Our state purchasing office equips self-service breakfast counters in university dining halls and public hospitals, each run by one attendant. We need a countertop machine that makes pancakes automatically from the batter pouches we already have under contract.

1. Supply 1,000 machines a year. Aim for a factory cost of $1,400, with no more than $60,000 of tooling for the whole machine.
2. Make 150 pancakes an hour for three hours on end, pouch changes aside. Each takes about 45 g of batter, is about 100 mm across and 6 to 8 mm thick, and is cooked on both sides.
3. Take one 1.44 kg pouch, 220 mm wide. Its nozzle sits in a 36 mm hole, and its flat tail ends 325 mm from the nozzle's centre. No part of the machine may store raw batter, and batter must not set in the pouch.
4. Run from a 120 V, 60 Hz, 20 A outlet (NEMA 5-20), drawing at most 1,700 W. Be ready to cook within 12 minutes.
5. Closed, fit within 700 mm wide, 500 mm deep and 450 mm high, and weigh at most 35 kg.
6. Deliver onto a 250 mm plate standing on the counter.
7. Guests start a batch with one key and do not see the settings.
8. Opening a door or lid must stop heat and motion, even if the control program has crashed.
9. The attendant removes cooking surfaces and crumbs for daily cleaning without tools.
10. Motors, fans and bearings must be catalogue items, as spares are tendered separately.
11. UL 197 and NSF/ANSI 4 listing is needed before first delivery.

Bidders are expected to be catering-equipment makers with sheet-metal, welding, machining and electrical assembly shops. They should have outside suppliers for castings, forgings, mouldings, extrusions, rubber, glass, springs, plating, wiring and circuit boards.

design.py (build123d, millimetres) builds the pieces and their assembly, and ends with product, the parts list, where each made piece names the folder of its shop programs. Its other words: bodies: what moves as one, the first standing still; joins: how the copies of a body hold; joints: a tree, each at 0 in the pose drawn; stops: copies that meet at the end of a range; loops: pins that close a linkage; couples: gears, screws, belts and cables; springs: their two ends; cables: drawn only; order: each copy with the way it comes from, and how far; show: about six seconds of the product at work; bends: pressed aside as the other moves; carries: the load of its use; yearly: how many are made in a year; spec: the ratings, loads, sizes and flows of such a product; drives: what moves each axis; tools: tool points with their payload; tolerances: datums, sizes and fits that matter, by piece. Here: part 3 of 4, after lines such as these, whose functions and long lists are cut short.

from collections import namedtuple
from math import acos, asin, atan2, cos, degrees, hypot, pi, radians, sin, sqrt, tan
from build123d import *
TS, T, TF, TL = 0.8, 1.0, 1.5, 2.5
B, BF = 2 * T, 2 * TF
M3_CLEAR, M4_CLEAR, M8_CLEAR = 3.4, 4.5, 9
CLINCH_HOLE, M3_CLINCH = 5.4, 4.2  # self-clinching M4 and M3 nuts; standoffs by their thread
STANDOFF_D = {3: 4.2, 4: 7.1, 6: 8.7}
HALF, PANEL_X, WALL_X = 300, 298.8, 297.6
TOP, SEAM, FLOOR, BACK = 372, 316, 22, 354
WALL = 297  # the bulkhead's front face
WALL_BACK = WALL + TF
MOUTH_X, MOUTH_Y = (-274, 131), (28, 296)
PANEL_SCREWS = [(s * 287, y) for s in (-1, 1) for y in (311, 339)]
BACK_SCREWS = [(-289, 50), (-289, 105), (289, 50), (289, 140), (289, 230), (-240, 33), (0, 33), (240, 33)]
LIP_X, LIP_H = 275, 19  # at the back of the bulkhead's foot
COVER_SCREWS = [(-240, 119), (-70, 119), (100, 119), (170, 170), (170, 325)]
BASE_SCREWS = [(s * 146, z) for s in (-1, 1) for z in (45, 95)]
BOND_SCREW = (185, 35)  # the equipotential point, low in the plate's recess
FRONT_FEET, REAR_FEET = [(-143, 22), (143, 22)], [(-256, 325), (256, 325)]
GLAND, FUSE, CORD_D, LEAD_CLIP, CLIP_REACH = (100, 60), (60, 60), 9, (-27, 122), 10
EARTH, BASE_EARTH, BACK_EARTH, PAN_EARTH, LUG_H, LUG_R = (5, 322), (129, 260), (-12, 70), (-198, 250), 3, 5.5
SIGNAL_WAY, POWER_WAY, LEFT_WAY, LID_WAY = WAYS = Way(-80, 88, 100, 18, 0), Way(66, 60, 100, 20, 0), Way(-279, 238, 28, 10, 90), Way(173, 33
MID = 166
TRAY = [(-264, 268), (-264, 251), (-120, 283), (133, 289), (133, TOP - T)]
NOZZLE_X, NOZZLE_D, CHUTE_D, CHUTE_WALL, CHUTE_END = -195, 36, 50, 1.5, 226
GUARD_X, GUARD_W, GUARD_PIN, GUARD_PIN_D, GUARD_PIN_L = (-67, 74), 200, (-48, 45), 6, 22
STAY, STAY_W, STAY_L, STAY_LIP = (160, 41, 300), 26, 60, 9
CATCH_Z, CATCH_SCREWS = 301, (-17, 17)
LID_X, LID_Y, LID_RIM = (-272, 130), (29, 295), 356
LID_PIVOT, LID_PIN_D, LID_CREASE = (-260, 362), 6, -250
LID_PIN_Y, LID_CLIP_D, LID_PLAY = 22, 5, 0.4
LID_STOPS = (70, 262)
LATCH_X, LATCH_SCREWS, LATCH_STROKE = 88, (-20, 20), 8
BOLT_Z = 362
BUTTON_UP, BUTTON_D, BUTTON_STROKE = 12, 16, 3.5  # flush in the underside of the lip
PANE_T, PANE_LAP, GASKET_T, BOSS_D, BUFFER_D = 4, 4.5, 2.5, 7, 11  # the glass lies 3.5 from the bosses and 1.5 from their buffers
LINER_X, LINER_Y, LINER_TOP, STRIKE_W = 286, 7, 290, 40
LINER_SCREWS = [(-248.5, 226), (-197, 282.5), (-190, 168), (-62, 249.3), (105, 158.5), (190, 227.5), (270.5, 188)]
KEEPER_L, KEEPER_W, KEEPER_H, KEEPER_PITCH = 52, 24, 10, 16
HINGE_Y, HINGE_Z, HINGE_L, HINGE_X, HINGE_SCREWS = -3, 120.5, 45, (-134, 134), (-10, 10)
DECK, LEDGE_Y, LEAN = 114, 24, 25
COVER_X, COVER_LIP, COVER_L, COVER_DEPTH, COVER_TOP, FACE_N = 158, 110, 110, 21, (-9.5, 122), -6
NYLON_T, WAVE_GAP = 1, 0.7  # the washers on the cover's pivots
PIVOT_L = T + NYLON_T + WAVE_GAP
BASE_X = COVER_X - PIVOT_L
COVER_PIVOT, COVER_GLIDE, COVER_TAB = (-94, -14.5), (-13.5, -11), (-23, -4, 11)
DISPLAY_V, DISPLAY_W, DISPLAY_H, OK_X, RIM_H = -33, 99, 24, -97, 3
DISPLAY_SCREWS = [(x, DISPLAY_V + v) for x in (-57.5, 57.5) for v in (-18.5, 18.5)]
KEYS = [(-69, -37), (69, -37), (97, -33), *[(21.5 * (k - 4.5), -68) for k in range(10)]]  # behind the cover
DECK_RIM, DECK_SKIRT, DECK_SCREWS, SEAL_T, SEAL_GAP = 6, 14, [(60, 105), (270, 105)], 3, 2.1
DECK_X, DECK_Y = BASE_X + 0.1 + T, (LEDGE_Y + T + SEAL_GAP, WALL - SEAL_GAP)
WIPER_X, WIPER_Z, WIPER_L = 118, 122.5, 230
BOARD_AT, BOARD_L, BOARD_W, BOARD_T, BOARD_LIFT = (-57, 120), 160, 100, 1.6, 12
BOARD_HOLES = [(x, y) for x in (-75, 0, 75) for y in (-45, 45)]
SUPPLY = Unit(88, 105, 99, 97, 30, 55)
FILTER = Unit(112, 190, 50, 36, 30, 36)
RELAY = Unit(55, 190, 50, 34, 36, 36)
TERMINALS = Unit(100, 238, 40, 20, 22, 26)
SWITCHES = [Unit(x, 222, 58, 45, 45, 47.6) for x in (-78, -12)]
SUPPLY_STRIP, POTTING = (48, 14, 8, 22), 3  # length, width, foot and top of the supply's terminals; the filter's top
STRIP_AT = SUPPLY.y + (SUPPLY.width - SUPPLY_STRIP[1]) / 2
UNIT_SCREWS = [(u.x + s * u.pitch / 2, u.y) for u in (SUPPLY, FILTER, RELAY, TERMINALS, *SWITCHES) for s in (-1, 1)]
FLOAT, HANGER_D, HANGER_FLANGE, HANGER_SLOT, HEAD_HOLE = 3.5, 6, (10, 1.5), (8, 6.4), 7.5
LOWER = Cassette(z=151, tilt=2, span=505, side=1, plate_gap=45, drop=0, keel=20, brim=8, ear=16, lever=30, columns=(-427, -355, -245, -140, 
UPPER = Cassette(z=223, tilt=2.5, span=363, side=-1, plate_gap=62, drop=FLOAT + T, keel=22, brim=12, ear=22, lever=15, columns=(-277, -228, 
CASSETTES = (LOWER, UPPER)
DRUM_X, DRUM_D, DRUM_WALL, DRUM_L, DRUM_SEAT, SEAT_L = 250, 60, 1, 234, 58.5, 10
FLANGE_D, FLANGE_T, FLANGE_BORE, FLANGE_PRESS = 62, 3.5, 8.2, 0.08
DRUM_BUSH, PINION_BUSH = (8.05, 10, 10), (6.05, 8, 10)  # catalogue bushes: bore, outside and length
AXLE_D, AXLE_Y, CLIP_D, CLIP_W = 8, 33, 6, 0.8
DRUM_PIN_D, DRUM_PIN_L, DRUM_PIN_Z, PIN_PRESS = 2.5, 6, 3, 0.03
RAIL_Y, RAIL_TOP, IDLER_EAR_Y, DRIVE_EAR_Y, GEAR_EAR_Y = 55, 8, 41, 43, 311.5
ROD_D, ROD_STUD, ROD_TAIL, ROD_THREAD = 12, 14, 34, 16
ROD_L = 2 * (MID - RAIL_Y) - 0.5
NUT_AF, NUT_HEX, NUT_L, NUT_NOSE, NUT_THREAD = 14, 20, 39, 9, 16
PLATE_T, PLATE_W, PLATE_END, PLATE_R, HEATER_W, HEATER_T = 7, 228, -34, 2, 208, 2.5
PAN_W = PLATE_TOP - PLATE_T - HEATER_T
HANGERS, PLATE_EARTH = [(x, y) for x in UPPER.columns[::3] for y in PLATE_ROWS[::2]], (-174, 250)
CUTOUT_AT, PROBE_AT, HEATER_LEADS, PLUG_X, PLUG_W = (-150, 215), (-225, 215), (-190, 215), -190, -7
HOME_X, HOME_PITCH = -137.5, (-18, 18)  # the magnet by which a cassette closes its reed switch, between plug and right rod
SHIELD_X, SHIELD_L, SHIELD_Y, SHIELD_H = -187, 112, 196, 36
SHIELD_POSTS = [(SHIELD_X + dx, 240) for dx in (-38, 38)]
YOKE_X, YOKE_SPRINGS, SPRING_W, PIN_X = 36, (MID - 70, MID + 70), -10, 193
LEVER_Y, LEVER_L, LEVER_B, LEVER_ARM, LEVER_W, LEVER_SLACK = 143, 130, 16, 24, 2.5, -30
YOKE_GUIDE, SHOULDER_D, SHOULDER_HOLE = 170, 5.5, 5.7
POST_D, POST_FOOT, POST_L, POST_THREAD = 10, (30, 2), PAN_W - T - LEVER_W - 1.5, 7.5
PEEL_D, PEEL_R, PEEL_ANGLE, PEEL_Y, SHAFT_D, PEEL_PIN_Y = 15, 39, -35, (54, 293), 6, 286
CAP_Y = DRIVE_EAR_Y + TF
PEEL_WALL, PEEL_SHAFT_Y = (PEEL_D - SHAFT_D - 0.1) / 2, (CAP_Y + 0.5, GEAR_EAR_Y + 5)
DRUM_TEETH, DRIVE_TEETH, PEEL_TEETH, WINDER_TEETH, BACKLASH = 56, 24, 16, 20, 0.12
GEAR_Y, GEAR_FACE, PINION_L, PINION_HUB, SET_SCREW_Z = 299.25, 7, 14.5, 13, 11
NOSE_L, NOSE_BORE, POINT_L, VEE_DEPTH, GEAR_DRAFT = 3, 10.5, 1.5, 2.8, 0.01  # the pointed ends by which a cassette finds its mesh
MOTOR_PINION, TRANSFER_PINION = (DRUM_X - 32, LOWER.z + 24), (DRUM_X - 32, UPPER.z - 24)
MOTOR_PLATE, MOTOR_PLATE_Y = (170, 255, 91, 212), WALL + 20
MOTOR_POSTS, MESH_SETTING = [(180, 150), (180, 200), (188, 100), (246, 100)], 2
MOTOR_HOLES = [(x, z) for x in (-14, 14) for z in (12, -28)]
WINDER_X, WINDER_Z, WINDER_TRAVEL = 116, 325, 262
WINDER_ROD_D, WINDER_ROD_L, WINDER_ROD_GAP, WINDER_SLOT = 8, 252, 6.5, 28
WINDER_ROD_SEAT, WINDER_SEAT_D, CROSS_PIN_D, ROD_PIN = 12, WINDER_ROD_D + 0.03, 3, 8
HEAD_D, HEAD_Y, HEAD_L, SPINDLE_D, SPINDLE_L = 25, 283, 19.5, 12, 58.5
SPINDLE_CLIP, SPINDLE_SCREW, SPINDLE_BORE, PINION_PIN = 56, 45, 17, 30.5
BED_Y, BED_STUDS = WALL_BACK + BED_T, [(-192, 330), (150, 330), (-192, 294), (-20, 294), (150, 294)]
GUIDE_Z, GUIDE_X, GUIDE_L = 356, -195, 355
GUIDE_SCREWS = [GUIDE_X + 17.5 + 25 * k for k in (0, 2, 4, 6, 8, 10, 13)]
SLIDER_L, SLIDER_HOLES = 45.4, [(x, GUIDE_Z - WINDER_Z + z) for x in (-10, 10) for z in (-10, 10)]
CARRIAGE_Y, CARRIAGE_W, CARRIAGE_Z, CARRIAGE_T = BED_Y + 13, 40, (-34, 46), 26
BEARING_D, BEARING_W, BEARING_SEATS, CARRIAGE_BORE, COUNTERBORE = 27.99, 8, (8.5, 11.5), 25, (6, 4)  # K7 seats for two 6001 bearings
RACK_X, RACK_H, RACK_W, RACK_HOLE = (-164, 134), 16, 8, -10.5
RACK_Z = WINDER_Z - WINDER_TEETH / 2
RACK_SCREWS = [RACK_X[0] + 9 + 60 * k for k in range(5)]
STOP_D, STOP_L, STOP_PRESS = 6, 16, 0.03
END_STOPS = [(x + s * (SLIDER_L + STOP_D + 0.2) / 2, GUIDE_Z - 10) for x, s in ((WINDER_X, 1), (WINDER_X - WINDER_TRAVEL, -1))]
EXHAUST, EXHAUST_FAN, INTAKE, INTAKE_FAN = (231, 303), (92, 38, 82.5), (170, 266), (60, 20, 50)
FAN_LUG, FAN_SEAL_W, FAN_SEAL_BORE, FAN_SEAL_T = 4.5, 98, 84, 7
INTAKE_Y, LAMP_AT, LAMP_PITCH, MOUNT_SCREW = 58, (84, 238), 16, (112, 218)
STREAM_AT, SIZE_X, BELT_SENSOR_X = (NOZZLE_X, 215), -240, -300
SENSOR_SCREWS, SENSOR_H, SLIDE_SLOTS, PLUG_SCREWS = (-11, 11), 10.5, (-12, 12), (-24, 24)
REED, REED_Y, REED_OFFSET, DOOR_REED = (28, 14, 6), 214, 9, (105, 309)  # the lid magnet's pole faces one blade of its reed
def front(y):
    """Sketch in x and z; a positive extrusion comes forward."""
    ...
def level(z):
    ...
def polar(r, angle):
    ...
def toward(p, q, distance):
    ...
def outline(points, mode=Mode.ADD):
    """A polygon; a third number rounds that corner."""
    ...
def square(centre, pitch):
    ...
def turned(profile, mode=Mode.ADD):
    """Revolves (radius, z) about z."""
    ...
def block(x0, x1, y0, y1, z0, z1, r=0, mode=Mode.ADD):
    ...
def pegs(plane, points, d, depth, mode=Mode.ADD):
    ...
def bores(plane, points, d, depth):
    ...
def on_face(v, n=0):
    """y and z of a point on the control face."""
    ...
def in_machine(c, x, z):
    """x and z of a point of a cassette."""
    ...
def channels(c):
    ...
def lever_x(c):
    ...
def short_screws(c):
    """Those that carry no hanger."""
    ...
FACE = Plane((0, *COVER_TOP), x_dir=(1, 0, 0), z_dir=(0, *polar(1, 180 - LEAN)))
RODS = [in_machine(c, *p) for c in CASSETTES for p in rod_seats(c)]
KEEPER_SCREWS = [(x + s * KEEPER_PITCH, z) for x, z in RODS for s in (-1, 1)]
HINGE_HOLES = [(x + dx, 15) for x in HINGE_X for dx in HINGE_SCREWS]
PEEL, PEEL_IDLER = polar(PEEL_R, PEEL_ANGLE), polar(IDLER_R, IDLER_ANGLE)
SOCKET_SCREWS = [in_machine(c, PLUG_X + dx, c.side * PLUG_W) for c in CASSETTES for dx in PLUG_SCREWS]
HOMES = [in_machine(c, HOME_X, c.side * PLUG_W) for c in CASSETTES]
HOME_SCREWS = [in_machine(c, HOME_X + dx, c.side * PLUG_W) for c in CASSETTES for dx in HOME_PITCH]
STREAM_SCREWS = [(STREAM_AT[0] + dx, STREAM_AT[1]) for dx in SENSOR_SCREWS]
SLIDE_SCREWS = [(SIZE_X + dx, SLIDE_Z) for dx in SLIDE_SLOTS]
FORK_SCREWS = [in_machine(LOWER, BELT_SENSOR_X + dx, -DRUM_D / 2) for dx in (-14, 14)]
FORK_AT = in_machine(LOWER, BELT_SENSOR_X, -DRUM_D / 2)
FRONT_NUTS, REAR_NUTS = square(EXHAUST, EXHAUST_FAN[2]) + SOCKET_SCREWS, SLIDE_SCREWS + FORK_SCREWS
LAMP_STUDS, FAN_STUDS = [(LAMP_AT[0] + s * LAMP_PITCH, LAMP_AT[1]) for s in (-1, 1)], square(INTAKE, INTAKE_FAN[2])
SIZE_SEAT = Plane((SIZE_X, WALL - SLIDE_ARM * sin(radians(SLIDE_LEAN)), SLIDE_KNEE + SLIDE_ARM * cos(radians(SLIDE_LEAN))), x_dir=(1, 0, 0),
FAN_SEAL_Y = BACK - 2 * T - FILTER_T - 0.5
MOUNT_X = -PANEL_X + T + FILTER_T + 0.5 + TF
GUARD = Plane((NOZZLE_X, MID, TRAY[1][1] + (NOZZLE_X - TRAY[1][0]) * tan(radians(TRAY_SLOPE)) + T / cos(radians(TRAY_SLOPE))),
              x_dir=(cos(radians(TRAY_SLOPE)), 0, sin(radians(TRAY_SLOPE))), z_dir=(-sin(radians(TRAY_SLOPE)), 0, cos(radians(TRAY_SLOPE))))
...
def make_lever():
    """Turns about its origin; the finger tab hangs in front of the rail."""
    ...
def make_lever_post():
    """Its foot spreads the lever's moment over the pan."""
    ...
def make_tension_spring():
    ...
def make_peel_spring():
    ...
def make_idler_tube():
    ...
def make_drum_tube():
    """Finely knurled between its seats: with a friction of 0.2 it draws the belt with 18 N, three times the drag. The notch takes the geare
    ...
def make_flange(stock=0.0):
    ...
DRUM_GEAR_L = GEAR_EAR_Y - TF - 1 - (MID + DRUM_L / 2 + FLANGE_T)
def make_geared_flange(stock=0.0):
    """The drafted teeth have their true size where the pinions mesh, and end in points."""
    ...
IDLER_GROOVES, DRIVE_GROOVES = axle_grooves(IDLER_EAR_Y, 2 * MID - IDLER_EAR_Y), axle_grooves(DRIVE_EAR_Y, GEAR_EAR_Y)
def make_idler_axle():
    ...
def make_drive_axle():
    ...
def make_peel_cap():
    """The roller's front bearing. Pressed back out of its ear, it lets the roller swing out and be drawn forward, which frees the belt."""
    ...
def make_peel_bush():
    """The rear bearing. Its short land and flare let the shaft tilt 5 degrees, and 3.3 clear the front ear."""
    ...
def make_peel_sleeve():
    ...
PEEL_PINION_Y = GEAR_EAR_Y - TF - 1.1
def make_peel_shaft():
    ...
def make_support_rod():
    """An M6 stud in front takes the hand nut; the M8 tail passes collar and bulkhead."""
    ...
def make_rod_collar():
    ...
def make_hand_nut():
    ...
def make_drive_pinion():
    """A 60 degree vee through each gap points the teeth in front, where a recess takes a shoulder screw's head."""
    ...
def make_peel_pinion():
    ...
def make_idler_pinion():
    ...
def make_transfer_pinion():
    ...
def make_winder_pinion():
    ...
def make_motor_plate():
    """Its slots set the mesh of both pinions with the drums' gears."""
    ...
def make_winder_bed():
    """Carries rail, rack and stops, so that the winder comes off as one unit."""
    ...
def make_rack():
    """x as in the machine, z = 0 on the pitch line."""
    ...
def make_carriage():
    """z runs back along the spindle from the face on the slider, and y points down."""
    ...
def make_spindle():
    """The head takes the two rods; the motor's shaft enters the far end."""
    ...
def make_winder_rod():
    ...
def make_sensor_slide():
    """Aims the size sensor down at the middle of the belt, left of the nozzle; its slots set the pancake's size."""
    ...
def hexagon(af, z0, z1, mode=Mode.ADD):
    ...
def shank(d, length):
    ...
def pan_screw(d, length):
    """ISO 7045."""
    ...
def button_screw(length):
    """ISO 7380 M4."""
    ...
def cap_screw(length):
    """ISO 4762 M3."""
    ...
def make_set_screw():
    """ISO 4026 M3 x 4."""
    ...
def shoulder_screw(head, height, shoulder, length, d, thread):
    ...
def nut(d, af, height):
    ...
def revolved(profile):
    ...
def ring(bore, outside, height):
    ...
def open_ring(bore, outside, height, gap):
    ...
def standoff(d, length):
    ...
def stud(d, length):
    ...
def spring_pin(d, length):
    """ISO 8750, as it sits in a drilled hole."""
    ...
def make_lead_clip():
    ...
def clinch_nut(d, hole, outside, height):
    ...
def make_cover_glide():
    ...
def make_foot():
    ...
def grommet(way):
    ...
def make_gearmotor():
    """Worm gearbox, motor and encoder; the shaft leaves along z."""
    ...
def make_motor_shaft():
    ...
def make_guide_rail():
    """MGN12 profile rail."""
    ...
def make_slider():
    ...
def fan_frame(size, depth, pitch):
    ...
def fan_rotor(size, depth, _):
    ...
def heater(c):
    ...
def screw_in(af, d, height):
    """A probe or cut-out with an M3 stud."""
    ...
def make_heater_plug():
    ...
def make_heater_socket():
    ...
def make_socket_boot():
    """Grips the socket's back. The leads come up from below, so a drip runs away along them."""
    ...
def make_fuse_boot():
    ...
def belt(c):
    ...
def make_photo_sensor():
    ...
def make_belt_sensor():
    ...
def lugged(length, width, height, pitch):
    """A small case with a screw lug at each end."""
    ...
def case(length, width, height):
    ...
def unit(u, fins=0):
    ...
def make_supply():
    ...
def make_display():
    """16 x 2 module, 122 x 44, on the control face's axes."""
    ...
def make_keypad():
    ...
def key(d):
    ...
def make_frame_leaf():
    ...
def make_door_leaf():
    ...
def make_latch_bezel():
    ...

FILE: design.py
def make_latch_body():
    z, bosses = BOLT_Z - TOP, [(0, y) for y in LATCH_SCREWS]
    with BuildPart() as part:
        block(-30, 30, -25, 25, -16, -T, 3)
        block(-24, 24, -14, 14, -10, 0, mode=Mode.SUBTRACT)
        block(-6.1 - LATCH_STROKE, 24, -14, 14, -14, 0, mode=Mode.SUBTRACT)
        block(0, 30, -7.1, 7.1, z - 2.6, z + 2.1, mode=Mode.SUBTRACT)
        bores(level(-T), bosses, 6, -5.3)
        bores(level(-T), bosses, M3_CLEAR, -15)
    return part.part


def make_latch_slide():
    z = BOLT_Z - TOP
    with BuildPart() as part:
        block(-6, 23.9, -13.9, 13.9, -13.9, 0.5, 2)
        block(-6, 12, -11, 11, -9, -1.5, mode=Mode.SUBTRACT)
        with BuildSketch(front(7)):
            outline([(20, z - 2.5), (42, z - 2.5), (47, z + 1.5), (47, z + 2), (20, z + 2)])
        extrude(amount=14)
    return part.part


def make_button_body():
    r, floor = BUTTON_D / 2, 3 + BUTTON_STROKE
    return revolved([(6.6, -0.6), (r + 0.6, -0.6), (r + 1, 0), (r, 0), (r, 9.5), (2.6, 9.5), (2.6, floor), (6.6, floor)])


def make_button_plunger():
    """Pressed, it leaves a cup in which the finger pulls the door open."""
    with BuildPart() as part:
        turned([(0, -0.6), (6.5, -0.6), (6.5, 3), (2.5, 3), (2.5, 9.5), (3.5, 9.5), (3.5, 10.3), (2.5, 10.3), (2.5, 15.5, 2.4), (0, 15.5)])
    return part.part


def make_gland():
    with BuildPart() as part:
        turned([(0, -8), (8, -8), (8, 0), (7.6, 3.5), (7.6, 5.5), (10.5, 5.5), (10.5, 19), (7.6, 25), (0, 25)])
        hexagon(19, 0, 3.5)
        bores(level(-8), [(0, 0)], CORD_D, 33)
    return part.part


def make_mains_plug():
    """NEMA 5-20P: the neutral blade lies crosswise."""
    with BuildPart() as part:
        block(-12, 12, 0, 36, 0, 24, 4)
        block(5.6, 7.1, 36, 52, 13, 19.4)
        block(-9.1, -2.7, 36, 52, 15.45, 16.95)
        pegs(front(36), [(0, 5)], 4.8, -19)
    return part.part


# ---------------------------------------------------------------- placing

X, Y, Z = Vector(1, 0, 0), Vector(0, 1, 0), Vector(0, 0, 1)


def at(x, y, z, way=Z):
    """A piece's z along way."""
    return Plane((x, y, z), x_dir=Y if abs(way.X) > 0.9 else X, z_dir=way).location


def spun(xz, y, way, phase=0):
    """A wheel on an axis along y, its x turned by phase as seen from the front."""
    u, v = polar(1, phase)
    return Plane((xz[0], y, xz[1]), x_dir=(u, 0, v), z_dir=way).location


def home(c):
    return Pos(DRUM_X, 0, c.z) * Rot(0, c.tilt, 0)


def hung(c):
    """The place of a hot plate and of what is screwed to it."""
    return home(c) * Pos(0, 0, c.side * c.drop)


def meshed(p, teeth, phase, q, mate, near=0):
    """The phase, closest to near, at which a gear at q meshes with the one at p."""
    line, pitch = degrees(atan2(q[1] - p[1], q[0] - p[0])), 360 / mate
    found = line + 180 + pitch / 2 - (phase - line) * teeth / mate
    return found + pitch * round((near - found) / pitch)


MOTOR_PHASE = meshed((DRUM_X, LOWER.z), DRUM_TEETH, 0, MOTOR_PINION, DRIVE_TEETH, 180)
TRANSFER_PHASE = meshed(MOTOR_PINION, DRIVE_TEETH, MOTOR_PHASE, TRANSFER_PINION, DRIVE_TEETH, 180)
DRUM_PHASE = {LOWER: 0, UPPER: meshed(TRANSFER_PINION, DRIVE_TEETH, TRANSFER_PHASE, (DRUM_X, UPPER.z), DRUM_TEETH)}
IDLER_PHASE = {c: meshed((DRUM_X, c.z), DRUM_TEETH, DRUM_PHASE[c], in_machine(c, *PEEL_IDLER), PEEL_TEETH) for c in CASSETTES}
PEEL_PHASE = {c: meshed(in_machine(c, *PEEL_IDLER), PEEL_TEETH, IDLER_PHASE[c], in_machine(c, *PEEL), PEEL_TEETH) for c in CASSETTES}
WINDER = (WINDER_X, WINDER_Z)
MOTOR_Y, WINDER_MOTOR_Y = MOTOR_PLATE_Y + TF, CARRIAGE_Y + CARRIAGE_T

BEARING_Y = (CARRIAGE_Y + BEARING_SEATS[0] - BEARING_W, WINDER_MOTOR_Y - BEARING_SEATS[1])
DRUM_Y = MID - DRUM_L / 2
PLUG_Y = 2 * MID - RAIL_Y
MAINS_PLUG = (60, 520)


def on_peel(c, y, way):
    return spun(in_machine(c, *PEEL), y, way, PEEL_PHASE[c])


def on_drum(c, idler, y, way):
    return spun(in_machine(c, -c.span * idler, 0), y, way, 0 if idler else DRUM_PHASE[c])


def on_lever(c):
    return home(c) * Pos(lever_x(c), LEVER_Y, c.side * LEVER_W) * Rot(0, 0, c.lever)


# Each earth stud, with the thickness of its sheet: bulkhead, base, back panel, both pans and the heater clamp.
EARTHS = [(Pos(*EARTH, FLOOR), TF), (Pos(*BASE_EARTH, FLOOR), T), (at(BACK_EARTH[0], BACK, BACK_EARTH[1], -Y), T),
          *((home(c) * at(*PAN_EARTH, c.side * PAN_W, -c.side * Z), T) for c in CASSETTES), (hung(UPPER) * at(*PLATE_EARTH, -PAN_W), T)]


def spot(place, *point):
    return [round(v, 3) for v in (place * Pos(*point)).position]


def heading(place, *way):
    return [round(v, 5) for v in (place * Pos(*way)).position - place.position]


def apart(place, p, q, distance):
    """The move that takes a gear at q out of mesh with the one at p."""
    x, z = toward(q, p, -distance)
    return heading(place, x - q[0], 0, z - q[1])


def radial(z, tip):
    """A set screw, 4 long, on a piece's x, its tip at that radius."""
    return at(tip + 4, 0, z, X)


if __name__ == "__main__":
    clinch, m4x6, m3x6, m3x8, m3x14, m3x25, grub = clinch_nut(4, CLINCH_HOLE, 7.9, 2), button_screw(6), pan_screw(3, 6), pan_screw(3, 8), pan_screw(3, 14), cap_screw(25), make_set_screw()
    motor, motor_shaft, drive_pinion, peel_pinion = make_gearmotor(), make_motor_shaft(), make_drive_pinion(), make_peel_pinion()
    gear_screw, m5_nut, m4_nut, m3_nut, small_clinch = shoulder_screw(10, 3, 6, 15, 5, 6), nut(5, 8, 2.7), nut(4, 7, 3.2), nut(3, 5.5, 2.4), clinch_nut(3, M3_CLINCH, 6.3, 1.5)
    flange, e_clip, photo_sensor, foot, lock_nut = make_flange(), open_ring(CLIP_D, 12, 0.7, 5.3), make_photo_sensor(), make_foot(), nut(8, 13, 4)
    inner_ring, outer_ring = ring(12, 17.1, BEARING_W), ring(17.3, 28, BEARING_W)
    exhaust_fan, intake_fan = at(EXHAUST[0], WALL_BACK, EXHAUST[1], Y), at(MOUNT_X, *INTAKE, X)
    exhaust_filter, intake_filter = at(HALF + 0.05, BACK - T - 0.2, EXHAUST[1], -Y), Plane((T + 0.2 - PANEL_X, INTAKE_Y - 0.05, INTAKE[1]), x_dir=-Y, z_dir=X).location
    face, latch, spindle = FACE.location, Pos(LATCH_X, MID, TOP), spun(WINDER, HEAD_Y, Y, -90)
    motor_pinion, sensors = spun(MOTOR_PINION, GEAR_Y, Y, MOTOR_PHASE), (at(STREAM_AT[0], WALL_BACK + SENSOR_H, STREAM_AT[1], -Y), SIZE_SEAT.offset(TF).location)
    pivots, clip_stud = [at(s * BASE_X, *on_face(*COVER_PIVOT), s * X) for s in (-1, 1)], at(LEAD_CLIP[0] - CLIP_REACH, BACK, LEAD_CLIP[1], -Y)

    def copies(piece, places):
        return [place * piece for place in places]

    assembly = Compound(children=[
        make_bulkhead(),  # Bulkhead-1
        make_left_stiffener(),  # Left stiffener-1
        make_middle_stiffener(),  # Middle stiffener-1
        make_right_stiffener(),  # Right stiffener-1
        *copies(small_clinch, [at(x, WALL, z, -Y) for x, z in FRONT_NUTS] + [at(x, WALL_BACK, z, Y) for x, z in REAR_NUTS]),  # Bulkhead nut
        at(BOND_SCREW[0], WALL_BACK, BOND_SCREW[1], Y) * clinch,  # Bond nut-1
        at(BOND_SCREW[0], WALL, BOND_SCREW[1], -Y) * pan_screw(4, 6),  # Bond screw-1
        make_top_shell(),  # Top shell-1
        make_door_spring(),  # Door spring-1
        make_heat_shield(),  # Heat shield-1
        make_chamber_tray(),  # Chamber tray-1
        make_tray_front(),  # Tray front-1
        make_left_panel(),  # Left panel-1
        make_right_panel(),  # Right panel-1
        make_back_panel(),  # Back panel-1
        make_rear_cover(),  # Rear cover-1
        make_exhaust_hood(),  # Exhaust hood-1
        make_filter_guide(),  # Filter guide-1
        at(EXHAUST[0], FAN_SEAL_Y, EXHAUST[1], -Y) * make_fan_seal(),  # Fan seal-1
        make_fan_mount(),  # Fan mount-1
        *copies(clinch, [at(x, y, FLOOR + TF) for x, y in PANEL_SCREWS]),  # Floor nut
        *copies(m4x6, [at(x, y, FLOOR - T, -Z) for x, y in PANEL_SCREWS]),  # Floor screw
        *copies(clinch, [at(x, BACK - T - (T if abs(x) > LIP_X else TF), z, -Y) for x, z in BACK_SCREWS]),  # Back nut
        *copies(m4x6, [at(x, BACK, z, Y) for x, z in BACK_SCREWS]),  # Back screw
        *copies(clinch, [at(x, BACK - T, z, -Y) for x, z in COVER_SCREWS]),  # Cover nut
        *copies(m4x6, [at(x, BACK + TS, z, Y) for x, z in COVER_SCREWS]),  # Cover screw
        at(T + TF - PANEL_X, *MOUNT_SCREW, X) * small_clinch,  # Mount nut-1
        at(-PANEL_X, *MOUNT_SCREW, -X) * pan_screw(3, 4),  # Mount screw-1
        *copies(nut(8, 14, 6.5), [at(*p, FLOOR + T) for p in FRONT_FEET] + [at(*p, FLOOR + TF) for p in REAR_FEET]),  # Weld nut
        *copies(foot, [at(*p, 0) for p in FRONT_FEET + REAR_FEET]),  # Foot
        *copies(plain_pin(38, 3, 0.3), [at(*p, 0) for p in FRONT_FEET + REAR_FEET]),  # Foot pad
        *copies(lock_nut, [at(*p, FLOOR, -Z) for p in FRONT_FEET + REAR_FEET]),  # Foot nut
        exhaust_fan * fan_frame(*EXHAUST_FAN),  # Exhaust fan-1
        exhaust_fan * fan_rotor(*EXHAUST_FAN),  # Exhaust rotor-1
        intake_fan * fan_frame(*INTAKE_FAN),  # Intake fan-1
        intake_fan * fan_rotor(*INTAKE_FAN),  # Intake rotor-1
        *copies(m3x8, [exhaust_fan * Pos(*p, FAN_LUG) for p in square((0, 0), EXHAUST_FAN[2])]),  # Fan screw
        *copies(stud(3, 10), [at(MOUNT_X - TF, *p, X) for p in FAN_STUDS]),  # Fan stud
        *copies(m3_nut, [at(MOUNT_X + FAN_LUG, *p, X) for p in FAN_STUDS]),  # Fan nut
        exhaust_filter * make_exhaust_filter(),  # Exhaust filter-1
        exhaust_filter * make_exhaust_pad(),  # Exhaust pad-1
        intake_filter * make_intake_filter(),  # Intake filter-1
        intake_filter * make_intake_pad(),  # Intake pad-1
        at(MOUNT_X, *LAMP_AT, X) * lugged(20, 20, 14, LAMP_PITCH),  # Lamp-1
        *copies(stud(3, 8), [at(MOUNT_X - TF, *p, X) for p in LAMP_STUDS]),  # Lamp stud
        *copies(m3_nut, [at(MOUNT_X + 2.5, *p, X) for p in LAMP_STUDS]),  # Lamp nut
        sensors[0] * photo_sensor,  # Stream sensor-1
        *copies(pan_screw(3, 16), [at(x, WALL, z, -Y) for x, z in STREAM_SCREWS]),  # Stream screw
        *copies(m3_nut, [at(x, WALL_BACK + SENSOR_H, z, Y) for x, z in STREAM_SCREWS]),  # Stream nut
        make_sensor_slide(),  # Sensor slide-1
        *copies(small_clinch, [SIZE_SEAT.location * at(dx, 0, 0, -Z) for dx in SENSOR_SCREWS]),  # Slide nut
        sensors[1] * photo_sensor,  # Size sensor-1
        *copies(m3x14, [sensors[1] * Pos(dx, 0, SENSOR_H) for dx in SENSOR_SCREWS]),  # Sensor screw
        *copies(pan_screw(3, 5), [at(x, WALL - TF, z, -Y) for x, z in SLIDE_SCREWS]),  # Slide screw
        home(LOWER) * at(BELT_SENSOR_X, WALL, -DRUM_D / 2, -Y) * make_belt_sensor(),  # Belt sensor-1
        *copies(m3x6, [at(x, WALL - 2.5, z, -Y) for x, z in FORK_SCREWS]),  # Fork screw
        at(TRAY[-1][0], REED_Y, BOLT_Z, X) * case(*REED),  # Lid switch-1
        at(DOOR_REED[0], MOUTH_Y[0] - TF, DOOR_REED[1], -Y) * case(*REED),  # Door switch-1
        at(*STAY[:2], STAY[2] + TF, -Z) * standoff(4, 20),  # Stay post-1
        Pos(*STAY[:2], STAY[2] + TF - 20) * make_belt_stay(),  # Belt stay-1
        at(*STAY[:2], STAY[2] + TF - 20 - T, -Z) * m4x6,  # Stay screw-1
        at(0, MOUTH_Y[0] - TF, CATCH_Z, -Y) * lugged(22, 14, 14.5, CATCH_SCREWS[1]),  # Door catch-1
        *copies(small_clinch, [at(x, MOUTH_Y[0], CATCH_Z, Y) for x in CATCH_SCREWS]),  # Catch nut
        *copies(m3x6, [at(x, MOUTH_Y[0] - TF - 2.5, CATCH_Z, -Y) for x in CATCH_SCREWS]),  # Catch screw
        # pouch chamber and lid
        GUARD.location * make_splash_guard(),  # Splash guard-1
        Pos(NOZZLE_X, MID, CHUTE_END) * make_guard_tube(),  # Guard tube-1
        GUARD.location * Pos(*GUARD_PIN, 0) * make_guard_pin(),  # Guard pin-1
        make_lid(),  # Lid-1
        make_lid_rib(),  # Lid rib-1
        make_lid_wedge(),  # Lid wedge-1
        spun(LID_PIVOT, LID_PIN_Y, Y) * make_lid_pin(),  # Lid pin-1
        *copies(open_ring(LID_CLIP_D, 11, 0.7, 4.2), [spun(LID_PIVOT, LID_PIN_Y + z + 0.05, Y, 90) for z in LID_GROOVES]),  # Lid clip
        *copies(standoff(3, 6), [at(TRAY[-1][0], y, LID_RIM - STANDOFF_D[3] / 2, -X) for y in LID_STOPS]),  # Lid stop
        latch * make_latch_bezel(),  # Latch bezel-1
        latch * make_latch_body(),  # Latch body-1
        latch * make_latch_slide(),  # Latch slide-1
        *copies(m3x14, [latch * at(0, y, -16, -Z) for y in LATCH_SCREWS]),  # Latch screw
        at(LID_X[1] - T, REED_Y - REED_OFFSET, BOLT_Z + 1, -X) * plain_pin(8, 3, 0.2),  # Lid magnet-1
        # door
        make_door(),  # Door-1
        *copies(make_door_gusset(), [Pos(-PANEL_X, 0, 0), Pos(PANEL_X - B, 0, 0)]),  # Door gusset
        make_door_cap(),  # Door cap-1
        make_door_strike(),  # Door strike-1
        at(DOOR_REED[0], 2, SEAM - 1 - T, -Z) * case(*REED),  # Door magnet-1
        *copies(make_button_body(), [button.location for button in BUTTONS]),  # Button body
        *copies(make_button_plunger(), [button.location for button in BUTTONS]),  # Button plunger
        *copies(nut(BUTTON_D, 19, 2.5), [button.offset(T).location for button in BUTTONS]),  # Button nut
        make_pane(),  # Pane-1
        make_pane_gasket(),  # Pane gasket-1
        make_door_liner(),  # Door liner-1
        *copies(ring(4, BOSS_D, LINER_Y - T), [at(x, T, z, Y) for x, z in LINER_SCREWS]),  # Weld boss
        *copies(ring(BOSS_D, BUFFER_D, LINER_Y - T), [at(x, T, z, Y) for x, z in LINER_SCREWS]),  # Pane buffer
        *copies(pan_screw(4, 6), [at(x, LINER_Y + T, z, Y) for x, z in LINER_SCREWS]),  # Liner screw
        *copies(make_nut_keeper(), [at(x, LINER_Y + T, z, Y) for x, z in RODS]),  # Nut keeper
        *copies(clinch, [at(x, LINER_Y, z, -Y) for x, z in KEEPER_SCREWS]),  # Keeper nut
        *copies(ring(4.2, 13, 2), [at(x, LINER_Y + T + KEEPER_H, z, Y) for x, z in KEEPER_SCREWS]),  # Keeper washer
        *copies(pan_screw(4, 16), [at(x, LINER_Y + T + KEEPER_H + 2, z, Y) for x, z in KEEPER_SCREWS]),  # Keeper screw
        *copies(make_frame_leaf(), [Pos(x, HINGE_Y, HINGE_Z) for x in HINGE_X]),  # Frame leaf
        *copies(make_door_leaf(), [Pos(x, HINGE_Y, HINGE_Z) for x in HINGE_X]),  # Door leaf
        *copies(revolved([*shank(3.5, HINGE_L), (3, 0), (3, 1.2), (0, 1.2)]), [at(x + s * HINGE_L / 2, HINGE_Y, HINGE_Z, s * X) for x, s in zip(HINGE_X, (-1, 1))]),  # Hinge pin
        *copies(clinch, [at(*p, DECK - T, -Z) for p in HINGE_HOLES]),  # Hinge nut
        *copies(m4x6, [at(*p, DECK + 1.5) for p in HINGE_HOLES]),  # Hinge screw
        # control box
        make_base(),  # Base-1
        make_control_panel(),  # Control panel-1
        make_deck(),  # Deck-1
        *copies(Box(2 * (DECK_X - B - 1), DECK_RIM - 1, SEAL_T), [at(0, y + s * SEAL_T / 2, DECK + (DECK_RIM + 1) / 2, Y) for y, s in zip(DECK_Y, (-1, 1))]),  # Deck seal
        *copies(small_clinch, [at(s * (BASE_X - T), *p, -s * X) for s in (-1, 1) for p in DECK_SCREWS]),  # Deck nut
        *copies(m3x6, [at(s * DECK_X, *p, s * X) for s in (-1, 1) for p in DECK_SCREWS]),  # Deck screw
        *copies(clinch, [at(x, WALL - T, z, -Y) for x, z in BASE_SCREWS]),  # Base nut
        *copies(m4x6, [at(x, WALL_BACK + TF, z, Y) for x, z in BASE_SCREWS]),  # Base screw
        face * make_keypad_cover(),  # Keypad cover-1
        *copies(clinch, [pivot * at(0, 0, -T, -Z) for pivot in pivots]),  # Pivot nut
        *copies(ring(5.3, 10, 0.5), pivots),  # Wave washer
        *copies(ring(5.3, 10, NYLON_T), [pivot * Pos(0, 0, WAVE_GAP) for pivot in pivots]),  # Friction washer
        *copies(shoulder_screw(8.5, 2.4, 5, PIVOT_L, 4, 5), [pivot * Pos(0, 0, PIVOT_L) for pivot in pivots]),  # Pivot screw
        *copies(make_cover_glide(), [at(s * COVER_X, *on_face(*COVER_GLIDE), s * X) for s in (-1, 1)]),  # Cover glide
        *copies(revolved([(0, 0), (0, -5), (3.35, -5), (4, 0)]), [face * at(s * 144, -22, FACE_N, -Z) for s in (-1, 1)]),  # Bumper
        face * make_keypad(),  # Keypad-1
        face * Pos(OK_X, DISPLAY_V, FACE_N + 0.7) * key(23),  # OK key-1
        *copies(key(16), [face * Pos(*p, FACE_N + 0.7) for p in KEYS]),  # Key
        face * make_display(),  # Display-1
        *copies(standoff(3, 10), [face * at(*p, FACE_N, -Z) for p in DISPLAY_SCREWS]),  # Display post
        *copies(m3x6, [face * at(*p, FACE_N - 11.6, -Z) for p in DISPLAY_SCREWS]),  # Display screw
        Pos(*BOARD_AT, FLOOR + BOARD_LIFT) * make_controller(),  # Controller-1
        *copies(standoff(3, BOARD_LIFT), [Pos(BOARD_AT[0] + x, BOARD_AT[1] + y, FLOOR) for x, y in BOARD_HOLES]),  # Board post
        *copies(m3x6, [Pos(BOARD_AT[0] + x, BOARD_AT[1] + y, FLOOR + BOARD_LIFT + BOARD_T) for x, y in BOARD_HOLES]),  # Board screw
        Pos(*SUPPLY[:2], FLOOR + T) * make_supply(),  # Power supply-1
        Pos(SUPPLY.x, STRIP_AT, FLOOR + T + SUPPLY_STRIP[2]) * case(*SUPPLY_STRIP[:2], SUPPLY_STRIP[3] - SUPPLY_STRIP[2]),  # Supply terminals-1
        Pos(*FILTER[:2], FLOOR + T) * unit(FILTER._replace(height=FILTER.height - POTTING)),  # Mains filter-1
        Pos(*FILTER[:2], FLOOR + T + FILTER.height - POTTING) * case(FILTER.length - 2, FILTER.width - 2, POTTING),  # Filter terminals-1
        Pos(*RELAY[:2], FLOOR + T) * unit(RELAY),  # Safety relay-1
        Pos(*TERMINALS[:2], FLOOR + T) * unit(TERMINALS),  # Terminal block-1
        *copies(unit(SWITCHES[0], 7), [Pos(*u[:2], FLOOR + T) for u in SWITCHES]),  # Solid-state relay
        *copies(pan_screw(3, 4), [at(*p, FLOOR, -Z) for p in UNIT_SCREWS[:2]]),  # Supply screw
        *copies(m3x6, [at(*p, FLOOR, -Z) for p in UNIT_SCREWS[2:]]),  # Unit screw
        grommet(SIGNAL_WAY),  # Signal grommet-1
        grommet(POWER_WAY),  # Power grommet-1
        grommet(LEFT_WAY),  # Fan grommet-1
        grommet(LID_WAY),  # Switch grommet-1
        at(GLAND[0], BACK, GLAND[1], Y) * make_gland(),  # Cord gland-1
        at(GLAND[0], BACK - T, GLAND[1], -Y) * nut(16, 20, 5),  # Gland nut-1
        at(FUSE[0], BACK, FUSE[1], Y) * revolved([(0, -33), (5, -33), (5, -10), (6, -10), (6, 0), (8, 0), (8, 3), (6, 3), (5.5, 10), (0, 10)]),  # Fuse holder-1
        at(FUSE[0], BACK - T, FUSE[1], -Y) * nut(12, 15, 3),  # Fuse nut-1
        at(FUSE[0], BACK, FUSE[1], Y) * make_fuse_boot(),  # Fuse boot-1
        *copies(stud(4, 10), [place for place, _ in EARTHS]),  # Earth stud
        *copies(ring(4.3, 14, LUG_H), [place * Pos(0, 0, t) for place, t in EARTHS]),  # Earth lug
        *copies(ring(4.3, 8, 0.5), [place * Pos(0, 0, t + LUG_H) for place, t in EARTHS]),  # Earth washer
        *copies(m4_nut, [place * Pos(0, 0, t + LUG_H + 0.5) for place, t in EARTHS]),  # Earth nut
        Pos(LEAD_CLIP[0], BACK - T, LEAD_CLIP[1]) * make_lead_clip(),  # Lead clip-1
        clip_stud * stud(4, 8),  # Clip stud-1
        clip_stud * Pos(0, 0, T + 2.4) * m4_nut,  # Clip nut-1
        Pos(*MAINS_PLUG, 0) * make_mains_plug(),  # Mains plug-1
        make_crumb_tray(),  # Crumb tray-1
        make_wiper_bar(),  # Wiper bar-1
        at(WIPER_X, MID + WIPER_L / 2, WIPER_Z, -Y) * make_wiper(),  # Wiper-1
        Pos(FORK_AT[0], 0, 0) * make_belt_ramp(),  # Belt ramp-1
        # supports and drive of the cassettes
        *copies(make_support_rod(), [at(x, RAIL_Y + 0.5, z, Y) for x, z in RODS]),  # Support rod
        *copies(make_rod_collar(), [at(x, PLUG_Y, z, Y) for x, z in RODS]),  # Rod collar
        *copies(ring(8.4, 16, 1.6), [at(x, WALL_BACK + TF, z, Y) for x, z in RODS]),  # Rod washer
        *copies(nut(8, 13, 6.8), [at(x, WALL_BACK + TF + 1.6, z, Y) for x, z in RODS]),  # Rod nut
        *copies(make_hand_nut(), [at(x, RAIL_Y, z, -Y) for x, z in RODS]),  # Hand nut
        *copies(make_heater_socket(), [home(c) * at(PLUG_X, WALL_BACK, c.side * PLUG_W, Y) for c in CASSETTES]),  # Heater socket
        *copies(m3x6, [at(x, WALL_BACK + 2.5, z, Y) for x, z in SOCKET_SCREWS]),  # Socket screw
        *copies(make_socket_boot(), [home(c) * at(PLUG_X, WALL_BACK, c.side * PLUG_W, Y) for c in CASSETTES]),  # Socket boot
        *copies(case(*REED), [at(x, WALL_BACK, z, Y) for x, z in HOMES]),  # Home switch
        *copies(standoff(4, MOTOR_PLATE_Y - WALL), [at(x, WALL, z, Y) for x, z in MOTOR_POSTS]),  # Motor post
        make_motor_plate(),  # Motor plate-1
        *copies(m4x6, [at(x, MOTOR_Y, z, Y) for x, z in MOTOR_POSTS]),  # Post screw
        spun(MOTOR_PINION, MOTOR_Y, -Y) * motor,  # Belt motor-1
        spun(MOTOR_PINION, MOTOR_Y, -Y, MOTOR_PHASE) * motor_shaft,  # Belt motor shaft-1
        *copies(m3x6, [at(MOTOR_PINION[0] + x, MOTOR_PLATE_Y, MOTOR_PINION[1] + z, -Y) for x, z in MOTOR_HOLES]),  # Motor screw
        motor_pinion * drive_pinion,  # Drive pinion-1
        spun(TRANSFER_PINION, GEAR_Y, Y, TRANSFER_PHASE) * make_transfer_pinion(),  # Transfer pinion-1
        # cassettes: the lower one's copies come first
        home(LOWER) * make_lower_front_rail(),  # Lower front rail-1
        home(LOWER) * make_lower_rear_rail(),  # Lower rear rail-1
        home(LOWER) * make_lower_pan(),  # Lower pan-1
        home(LOWER) * heater(LOWER),  # Lower heater-1
        home(LOWER) * make_lower_plate(),  # Lower plate-1
        home(LOWER) * belt(LOWER),  # Lower belt-1
        home(UPPER) * make_upper_front_rail(),  # Upper front rail-1
        home(UPPER) * make_upper_rear_rail(),  # Upper rear rail-1
        home(UPPER) * make_upper_pan(),  # Upper pan-1
        hung(UPPER) * heater(UPPER),  # Upper heater-1
        hung(UPPER) * make_upper_plate(),  # Upper plate-1
        hung(UPPER) * make_heater_clamp(),  # Heater clamp-1
        *copies(make_plate_hanger(), [hung(UPPER) * at(*p, T - PAN_W) for p in HANGERS]),  # Plate hanger
        *copies(m3x14, [home(UPPER) * at(*p, T - PAN_W + HANGER_FLANGE[1]) for p in HANGERS]),  # Hanger screw
        home(UPPER) * belt(UPPER),  # Upper belt-1
        *copies(make_channel(), [home(c) * at(x, RAIL_Y + TF, z, Y) for c in CASSETTES for x, z in channels(c)]),  # Channel
        *copies(m3x8, [hung(c) * at(x, y, c.side * (PAN_W - T), -c.side * Z) for c in CASSETTES for x, y in short_screws(c)]),  # Plate screw
        *copies(screw_in(16, 15, 13), [hung(c) * at(*CUTOUT_AT, c.side * (PAN_W + HEATER_T), -c.side * Z) for c in CASSETTES]),  # Cut-out
        *copies(screw_in(8, 6, 13), [hung(c) * at(*PROBE_AT, c.side * (PAN_W + HEATER_T), -c.side * Z) for c in CASSETTES]),  # Probe
        *copies(standoff(3, SHIELD_H), [home(c) * at(*p, c.side * PAN_W, -c.side * Z) for c in CASSETTES for p in SHIELD_POSTS]),  # Cover post
        *copies(make_terminal_cover(), [home(c) * Pos(SHIELD_X, 0, c.side * (PAN_W - SHIELD_H)) * Rot(0, 90 - 90 * c.side, 0) for c in CASSETTES]),  # Terminal cover
        *copies(m3x6, [home(c) * at(*p, c.side * (PAN_W - SHIELD_H - TS), -c.side * Z) for c in CASSETTES for p in SHIELD_POSTS]),  # Terminal screw
        *copies(make_heater_plug(), [home(c) * at(PLUG_X, PLUG_Y, c.side * PLUG_W, Y) for c in CASSETTES]),  # Heater plug
        *copies(small_clinch, [at(x, PLUG_Y - TF, z, -Y) for x, z in SOCKET_SCREWS]),  # Plug nut
        *copies(m3x6, [at(x, PLUG_Y + 2.5, z, Y) for x, z in SOCKET_SCREWS]),  # Plug screw
        *copies(lugged(*REED, HOME_PITCH[1]), [home(c) * at(HOME_X, PLUG_Y, c.side * PLUG_W, Y) for c in CASSETTES]),  # Home magnet
        *copies(small_clinch, [at(x, PLUG_Y - TF, z, -Y) for x, z in HOME_SCREWS]),  # Magnet nut
        *copies(m3x6, [at(x, PLUG_Y + 2.5, z, Y) for x, z in HOME_SCREWS]),  # Magnet screw
        *copies(make_yoke(), [home(c) * at(-c.span, MID, 0, c.side * Z) for c in CASSETTES]),  # Yoke
        *copies(standoff(6, 36), [home(c) * at(YOKE_X - c.span, y, c.side * SPRING_W, X) for c in CASSETTES for y in YOKE_SPRINGS]),  # Spring guide
        *copies(make_tension_spring(), [home(c) * at(YOKE_X + TF - c.span, y, c.side * SPRING_W, X) for c in CASSETTES for y in YOKE_SPRINGS]),  # Tension spring
        *copies(make_lever(), [on_lever(c) for c in CASSETTES]),  # Lever

        *copies(make_lever_post(), [home(c) * at(*p, c.side * (PAN_W - T), -c.side * Z) for c in CASSETTES for p in ((lever_x(c), LEVER_Y), (YOKE_GUIDE - c.span, MID))]),  # Lever post
        *copies(shoulder_screw(8.5, 2.4, SHOULDER_D, 6, 4, 6), [home(c) * at(YOKE_GUIDE - c.span, MID, c.side * (PAN_W - T - POST_L - 6), -c.side * Z) for c in CASSETTES]),  # Yoke screw
        *copies(shoulder_screw(8.5, 2.4, SHOULDER_D, 3, 4, 6), [on_lever(c) * at(0, 0, -c.side * 1.5, -c.side * Z) for c in CASSETTES]),  # Lever pivot
        *copies(shoulder_screw(8.5, 2.4, SHOULDER_D, 2.5, 4, 6), [on_lever(c) * at(0, LEVER_ARM, -c.side * (TL / 2 + 2.5), -c.side * Z) for c in CASSETTES]),  # Lever pin
        *copies(m4_nut, [on_lever(c) * at(0, LEVER_ARM, c.side * TL / 2, c.side * Z) for c in CASSETTES]),  # Lever nut
        *copies(make_drum_tube(), [on_drum(c, 0, DRUM_Y, Y) for c in CASSETTES]),  # Drum tube
        *copies(make_idler_tube(), [on_drum(c, 1, DRUM_Y, Y) for c in CASSETTES]),  # Idler tube
        *copies(flange, [on_drum(c, idler, MID - s * (DRUM_L / 2 + FLANGE_T), s * Y) for c in CASSETTES for idler, s in ((0, 1), (1, 1), (1, -1))]),  # Flange
        *copies(make_geared_flange(), [on_drum(c, 0, DRUM_Y + DRUM_L + FLANGE_T, -Y) for c in CASSETTES]),  # Geared flange
        *copies(ring(*DRUM_BUSH), [on_drum(c, idler, MID - s * (DRUM_L / 2 + FLANGE_T + hub), s * Y) for c in CASSETTES for idler, s, hub in ((0, 1, 0.4), (1, 1, 0.4), (1, -1, 0.4), (0, -1, DRUM_GEAR_L + 0.5))]),  # Drum bush
        *copies(plain_pin(DRUM_PIN_D, DRUM_PIN_L, 0.25), [on_drum(c, 0, DRUM_Y, Y) * at(DRUM_D / 2 - 0.05, 0, DRUM_L - DRUM_PIN_Z, -X) for c in CASSETTES]),  # Drum pin
        *copies(make_drive_axle(), [home(c) * at(0, AXLE_Y, 0, Y) for c in CASSETTES]),  # Drive axle
        *copies(make_idler_axle(), [home(c) * at(-c.span, AXLE_Y, 0, Y) for c in CASSETTES]),  # Idler axle
        *copies(e_clip, [home(c) * spun((x, 0), AXLE_Y + z + 0.05, Y, 0) for c in CASSETTES for x, grooves in ((0, DRIVE_GROOVES), (-c.span, IDLER_GROOVES)) for z in grooves]),  # E-clip
        *copies(make_peel_bush(), [on_peel(c, GEAR_EAR_Y - TF, Y) for c in CASSETTES]),  # Peel bush
        *copies(make_peel_cap(), [on_peel(c, CAP_Y, Y) for c in CASSETTES]),  # Peel cap
        *copies(make_peel_shaft(), [on_peel(c, PEEL_SHAFT_Y[0], Y) for c in CASSETTES]),  # Peel shaft
        *copies(make_peel_sleeve(), [on_peel(c, PEEL_Y[0], Y) for c in CASSETTES]),  # Peel sleeve
        *copies(make_peel_spring(), [on_peel(c, PEEL_Y[0], -Y) for c in CASSETTES]),  # Peel spring
        *copies(spring_pin(2, 14), [on_peel(c, PEEL_PIN_Y, Y) * at(-7, 0, 0, X) for c in CASSETTES]),  # Peel pin
        *copies(peel_pinion, [on_peel(c, PEEL_PINION_Y, -Y) for c in CASSETTES]),  # Peel pinion
        *copies(make_idler_pinion(), [spun(in_machine(c, *PEEL_IDLER), GEAR_EAR_Y - TF - 0.25, -Y, IDLER_PHASE[c]) for c in CASSETTES]),  # Idler pinion
        *copies(ring(*PINION_BUSH), [*(spun(in_machine(c, *PEEL_IDLER), GEAR_EAR_Y - TF - 0.25, -Y) for c in CASSETTES), spun(TRANSFER_PINION, GEAR_Y + NOSE_L, Y)]),  # Pinion bush
        *copies(gear_screw, [*(spun(in_machine(c, *PEEL_IDLER), GEAR_EAR_Y - TF - 15, -Y) for c in CASSETTES), spun(TRANSFER_PINION, MOTOR_PLATE_Y - 15, -Y)]),  # Gear screw
        *copies(m5_nut, [*(spun(in_machine(c, *PEEL_IDLER), GEAR_EAR_Y, Y) for c in CASSETTES), spun(TRANSFER_PINION, MOTOR_Y, Y)]),  # Gear nut
        *copies(grub, [on_peel(c, PEEL_PINION_Y, -Y) * radial(SET_SCREW_Z, 2.5) for c in CASSETTES] + [motor_pinion * radial(SET_SCREW_Z + NOSE_L, 2.5)]),  # Set screw
        # winder
        make_winder_bed(),  # Winder bed-1
        *copies(stud(4, 12), [at(x, WALL, z, Y) for x, z in BED_STUDS]),  # Bed stud
        *copies(m4_nut, [at(x, BED_Y, z, Y) for x, z in BED_STUDS]),  # Bed nut
        at(0, BED_Y, GUIDE_Z, Y) * make_guide_rail(),  # Guide rail-1
        *copies(cap_screw(8), [at(x, BED_Y + 3.5, GUIDE_Z, Y) for x in GUIDE_SCREWS]),  # Guide screw
        at(WINDER_X, BED_Y, GUIDE_Z, Y) * make_slider(),  # Slider-1
        *copies(plain_pin(STOP_D, STOP_L, 0.6), [at(x, WALL_BACK, z, Y) for x, z in END_STOPS]),  # End stop
        Pos(0, BED_Y, RACK_Z) * make_rack(),  # Rack-1
        *copies(pan_screw(3, 12), [at(x, BED_Y + RACK_W, RACK_Z + RACK_HOLE, Y) for x in RACK_SCREWS]),  # Rack screw
        spun(WINDER, CARRIAGE_Y, Y) * make_carriage(),  # Carriage-1
        *copies(m3x25, [at(WINDER_X + x, WINDER_MOTOR_Y - COUNTERBORE[1], WINDER_Z + z, Y) for x, z in SLIDER_HOLES]),  # Carriage screw
        *copies(outer_ring, [spun(WINDER, y, Y) for y in BEARING_Y]),  # Outer ring
        *copies(inner_ring, [spun(WINDER, y, Y) for y in BEARING_Y]),  # Inner ring
        spindle * make_spindle(),  # Spindle-1
        *copies(make_winder_rod(), [spindle * at(s * WINDER_ROD_GAP, 0, WINDER_ROD_SEAT, -Z) for s in (-1, 1)]),  # Winder rod
        spindle * at(-12, 0, ROD_PIN, X) * spring_pin(CROSS_PIN_D, 24),  # Rod pin-1
        spindle * Pos(0, 0, HEAD_L) * make_winder_pinion(),  # Winder pinion-1
        spindle * at(-9, 0, PINION_PIN, X) * spring_pin(CROSS_PIN_D, 18),  # Pinion pin-1
        spindle * Pos(0, 0, SPINDLE_CLIP + 0.05) * open_ring(SPINDLE_D - 0.5, 14.6, 1, 2),  # Circlip-1
        spindle * radial(SPINDLE_SCREW, 2.5) * grub,  # Set screw-4
        spun(WINDER, WINDER_MOTOR_Y, -Y) * motor,  # Winder motor-1
        spun(WINDER, WINDER_MOTOR_Y, -Y, -90) * motor_shaft,  # Winder motor shaft-1
        *copies(m3x25, [at(WINDER_X + x, CARRIAGE_Y + COUNTERBORE[1] + 2, WINDER_Z + z, -Y) for x, z in MOTOR_HOLES]),  # Winder screw
    ])


# ---------------------------------------------------------------- the product

STEEL, BRUSHED, GREEN = "stainless steel 304", "brushed stainless steel", "#2f5233 plastic"


def made(material, finish, *names, **more):
    return {n: {"folder": n.lower().replace(" ", "_"), "material": material, "finish": finish, **more} for n in names}


def standard(size, *names):
    return {n: {"bought": size, "finish": "stainless steel"} for n in names}


def clinched(size, *names):
    """The hardened type that is sold for stainless sheet; the plain one is softer than 304."""
    return {n: {**piece, "material": "stainless steel 17-4PH"} for n, piece in standard(size, *names).items()}


def bought(name, finish, material, grams, *threads, **more):
    return {"bought": name, "finish": finish, "material": material, "grams": grams, **({"threads": list(threads)} if threads else {}), **more}


def thread(male, d, z0, z1, xy=(0, 0), pitch=None):
    return {"male": male, "d": d, "pitch": pitch or {3: 0.5, 4: 0.7, 5: 0.8, 6: 1, 8: 1.25}[d], "from": [*xy, z0], "to": [*xy, z1]}


def electric(name, u, grams, finish="black plastic", material="PBT-GF30 V0"):
    return bought(name, finish, material, grams, *(thread(False, 3, 0, 6, (s * u.pitch / 2, 0)) for s in (-1, 1)))


def each(name, *numbers):
    """Copies by number; one number alone means all up to it."""
    return [f"{name}-{k}" for k in (range(1, numbers[0] + 1) if len(numbers) == 1 else numbers)]


def put(names, way=None, travel=20, **more):
    step = {"put": [names] if isinstance(names, str) else names, **more}
    return {**step, "from": list(way), "travel": travel} if way else step


def group(name, *steps):
    return {"group": name, "steps": list(steps)}


def joined(how, base, *names):
    return [[n, base, how] for n in names]


def hinge(name, on, point, axis, **more):
    return {"name": name, "type": "hinge", "on": on, "moves": name, "at": list(point), "axis": list(axis), **more}


def slide(name, on, point, axis, travel, start=0, **more):
    return {**hinge(name, on, point, axis, **more), "type": "slide", "range": [start, travel]}


def geared(follows, drive, follower, driver, ratio):
    return {"follows": follows, "drive": drive, "ratio": ratio, "between": [follower, driver]}


GEARMOTOR = "worm gear motor 24 V 5 W, 9 rpm, 1.5 N m at 0.4 A, with Hall encoder"
MOTOR_THREADS = [thread(False, 3, 0, -7, p) for p in MOTOR_HOLES]
BELT = "endless PTFE-coated glass-cloth belt, 230 wide"
LARGE_FAN, SMALL_FAN = (f"fan {size}, brushless motor 24 V {watts} W, with pulse output" for size, watts in (("92 x 38", 4), ("60 x 20", 2)))
LATCH, BUTTON = "flush slide latch with return spring", "flush release plunger M16 with return spring, stroke 3.5"
KEYPAD = "membrane keypad, 14 dome keys"
GUIDE, BARE_OPTICS = "profile rail MGN12 with slider", "hermetic emitter and phototransistor behind glass, for 125 C"
FOOT, POWER_SUPPLY, MAINS_FILTER = "levelling foot M8, rubber pad 40", "enclosed power supply 120 V to 24 V, 75 W", "mains filter 250 V 20 A"
GROMMETS = [f"{n} grommet" for n in ("Signal", "Power", "Fan", "Switch")]

PIECES = {
    **made(STEEL, BRUSHED, "Bulkhead", "Top shell", "Chamber tray", "Tray front", "Left panel", "Right panel", "Back panel", "Rear cover", "Exhaust hood",
           "Filter guide", "Fan mount", "Sensor slide", "Belt stay", "Splash guard", "Guard tube", "Guard pin", "Lid", "Lid rib", "Lid wedge", "Door", "Door cap", "Door gusset",
           "Door liner", "Base", "Control panel", "Keypad cover", "Crumb tray", "Wiper bar", "Motor plate", "Lower front rail", "Lower rear rail", "Upper front rail",
           "Upper rear rail", "Lower pan", "Upper pan", "Terminal cover", "Channel", "Yoke", "Lever", "Drum tube", "Tension spring", "Peel spring",
           "Left stiffener", "Middle stiffener", "Right stiffener", "Idler tube", "Heat shield", "Belt ramp"),
    **made(STEEL, BRUSHED, "Door spring", flexible=True),
    **made(STEEL, "stainless steel", "Lever post", threads=[thread(False, 4, POST_L, POST_L - POST_THREAD)]),
    **made("stainless steel 430", BRUSHED, "Door strike"),
    **made("stainless steel 303", "stainless steel", "Rod collar", "Drive axle", "Idler axle", "Peel shaft", "Spindle", "Winder rod", "Lid pin", "Plate hanger"),
    **made("stainless steel 303", "stainless steel", "Support rod", threads=[thread(True, 6, -ROD_STUD, -2), thread(True, 8, ROD_L + ROD_TAIL - ROD_THREAD, ROD_L + ROD_TAIL)]),
    **made("stainless steel 303", "stainless steel", "Hand nut", threads=[thread(False, 6, 0, NUT_THREAD)]),
    **made("aluminium 6061-T6", "grey anodised aluminium", "Lower plate", "Upper plate"),
    **made("aluminium 6061-T6", "aluminium", "Carriage", "Winder bed"),
    **made("aluminium 5052-H32", "aluminium", "Deck", "Heater clamp"),
    **made("brass C360", "brass", "Drive pinion", "Transfer pinion", "Peel pinion", "Idler pinion", "Winder pinion", "Rack"),
    **made("PPS-GF40", GREEN, "Flange", "Geared flange", "Nut keeper"),
    **made("PP", "#f0561d plastic", "Exhaust filter", "Intake filter"),
    **made("foam", "white foam", "Exhaust pad", "Intake pad"),
    **made("foam", "black foam", "Fan seal"),
    **made("silicone", "black rubber", "Pane gasket"),
    **made("silicone", "#f0561d rubber", "Wiper"),
    **made("PTFE", "white plastic", "Peel sleeve", "Peel cap"),
    **made("phosphor bronze", "bronze", "Peel bush"),
    **made("FR4", "green plastic", "Controller"),
    **clinched("CLINCH M4", "Floor nut", "Back nut", "Cover nut", "Keeper nut", "Hinge nut", "Bond nut", "Base nut", "Pivot nut"),
    **clinched("CLINCH M3", "Bulkhead nut", "Mount nut", "Slide nut", "Catch nut", "Plug nut", "Magnet nut", "Deck nut"),
    **standard("ISO7380 M4x6", "Floor screw", "Back screw", "Cover screw", "Stay screw", "Hinge screw", "Base screw", "Post screw"),
    **standard("ISO7045 M3x4", "Mount screw", "Supply screw"), **standard("ISO7045 M3x5", "Slide screw"),
    **standard("ISO7045 M3x6", "Display screw", "Board screw", "Unit screw", "Motor screw", "Terminal screw", "Fork screw", "Catch screw", "Socket screw", "Plug screw", "Magnet screw", "Deck screw"),
    **standard("ISO7045 M3x8", "Plate screw", "Fan screw"), **standard("ISO7045 M3x12", "Rack screw"), **standard("ISO7045 M3x16", "Stream screw"),
    **standard("ISO7045 M3x14", "Latch screw", "Sensor screw", "Hanger screw"), **standard("ISO7045 M4x6", "Liner screw", "Bond screw"), **standard("ISO7045 M4x16", "Keeper screw"),
    **standard("ISO4762 M3x8", "Guide screw"), **standard("ISO4762 M3x25", "Carriage screw", "Winder screw"), **standard("ISO4026 M3x4", "Set screw"),
    **clinched("STANDOFF M3x6", "Lid stop"), **clinched("STANDOFF M3x10", "Display post"), **clinched("STANDOFF M3x12", "Board post"),
    **clinched("STANDOFF M3x36", "Cover post"), **clinched("STANDOFF M4x20", "Stay post", "Motor post"), **clinched("STANDOFF M6x36", "Spring guide"),
    **clinched("STUD M3x8", "Lamp stud"), **clinched("STUD M3x10", "Fan stud"), **clinched("STUD M4x8", "Clip stud"), **clinched("STUD M4x10", "Earth stud"), **clinched("STUD M4x12", "Bed stud"),
    **standard("ISO4032 M3", "Fan nut", "Lamp nut", "Stream nut"), **standard("ISO4032 M4", "Earth nut", "Clip nut", "Bed nut", "Lever nut"),
    **standard("ISO4035 M5", "Gear nut"), **standard("ISO4032 M8", "Rod nut"), **standard("ISO4035 M8", "Foot nut"),
    **standard("ISO7089 M8", "Rod washer"), **standard("DIN6799 6", "E-clip"), **standard("DIN6799 5", "Lid clip"), **standard("ISO2338 6x16", "End stop"), **standard("ISO2338 2.5x6", "Drum pin"),
    **standard("MAGNET 8x3", "Lid magnet"), **standard("BEARING 6001", "Inner ring", "Outer ring"), **standard("DIN137 M5", "Wave washer"),
    "Friction washer": {"bought": "NYLON M5"},
    "Bumper": {"bought": "FOOT 8x5"},
    **{n: bought(f"coiled spring pin ISO 8750 {size}", "stainless steel", "stainless spring steel 301", grams)
       for n, size, grams in (("Peel pin", "2 x 14", 0.23), ("Pinion pin", "3 x 18", 0.7), ("Rod pin", "3 x 24", 0.9))},
    "Lead clip": bought("P-clip for a 5 mm cable", "white plastic", "PA6", 0.5),
    "Weld nut": bought("weld nut DIN 929 M8", "stainless steel", STEEL, 6, thread(False, 8, 0, 6.5)),
    "Weld boss": bought("tapped weld boss M4, 7 x 6", "stainless steel", STEEL, 1.2, thread(False, 4, 0, 6)),
    "Foot": bought(FOOT, "stainless steel", STEEL, 48, thread(True, 8, 14, 42)),
    "Foot pad": bought(FOOT, "black rubber", "rubber NBR", 4),
    "Gear screw": bought("shoulder screw 6 x 15, M5", "stainless steel", STEEL, 6, thread(True, 5, -15, -21)),
    **{n: bought(f"shoulder screw DIN 923 M4 x {h}", "stainless steel", STEEL, 2, thread(True, 4, -h, -h - 6)) for n, h in (("Lever pivot", 3), ("Lever pin", 2.5), ("Yoke screw", 6))},
    "Pivot screw": bought("shoulder screw 5 x 2.7, M4", "stainless steel", STEEL, 2, thread(True, 4, -PIVOT_L, -PIVOT_L - 5)),
    "Circlip": bought("circlip DIN 471 12 x 1", "stainless steel", "stainless spring steel 301", 0.5, flexible=True),
    **{n: bought(f"plain bush {size}, bronze with PTFE lining, for 250 C", "bronze", "phosphor bronze", grams)
       for n, size, grams in (("Drum bush", "8 x 10 x 10", 2.5), ("Pinion bush", "6 x 8 x 10", 1.9))},
    "Keeper washer": bought("silicone washer 4.2 x 13 x 2", "#f0561d rubber", "silicone", 0.3),
    "Cover glide": bought("push-in nylon glide for a 4 mm hole", "grey plastic", "PA6", 0.1),
    "Pane buffer": bought("silicone sleeve 7 x 11 x 6", "black rubber", "silicone", 0.4),
    "Deck seal": bought("self-adhesive closed-cell silicone sponge tape 5 x 3", "black foam", "foam", 2),
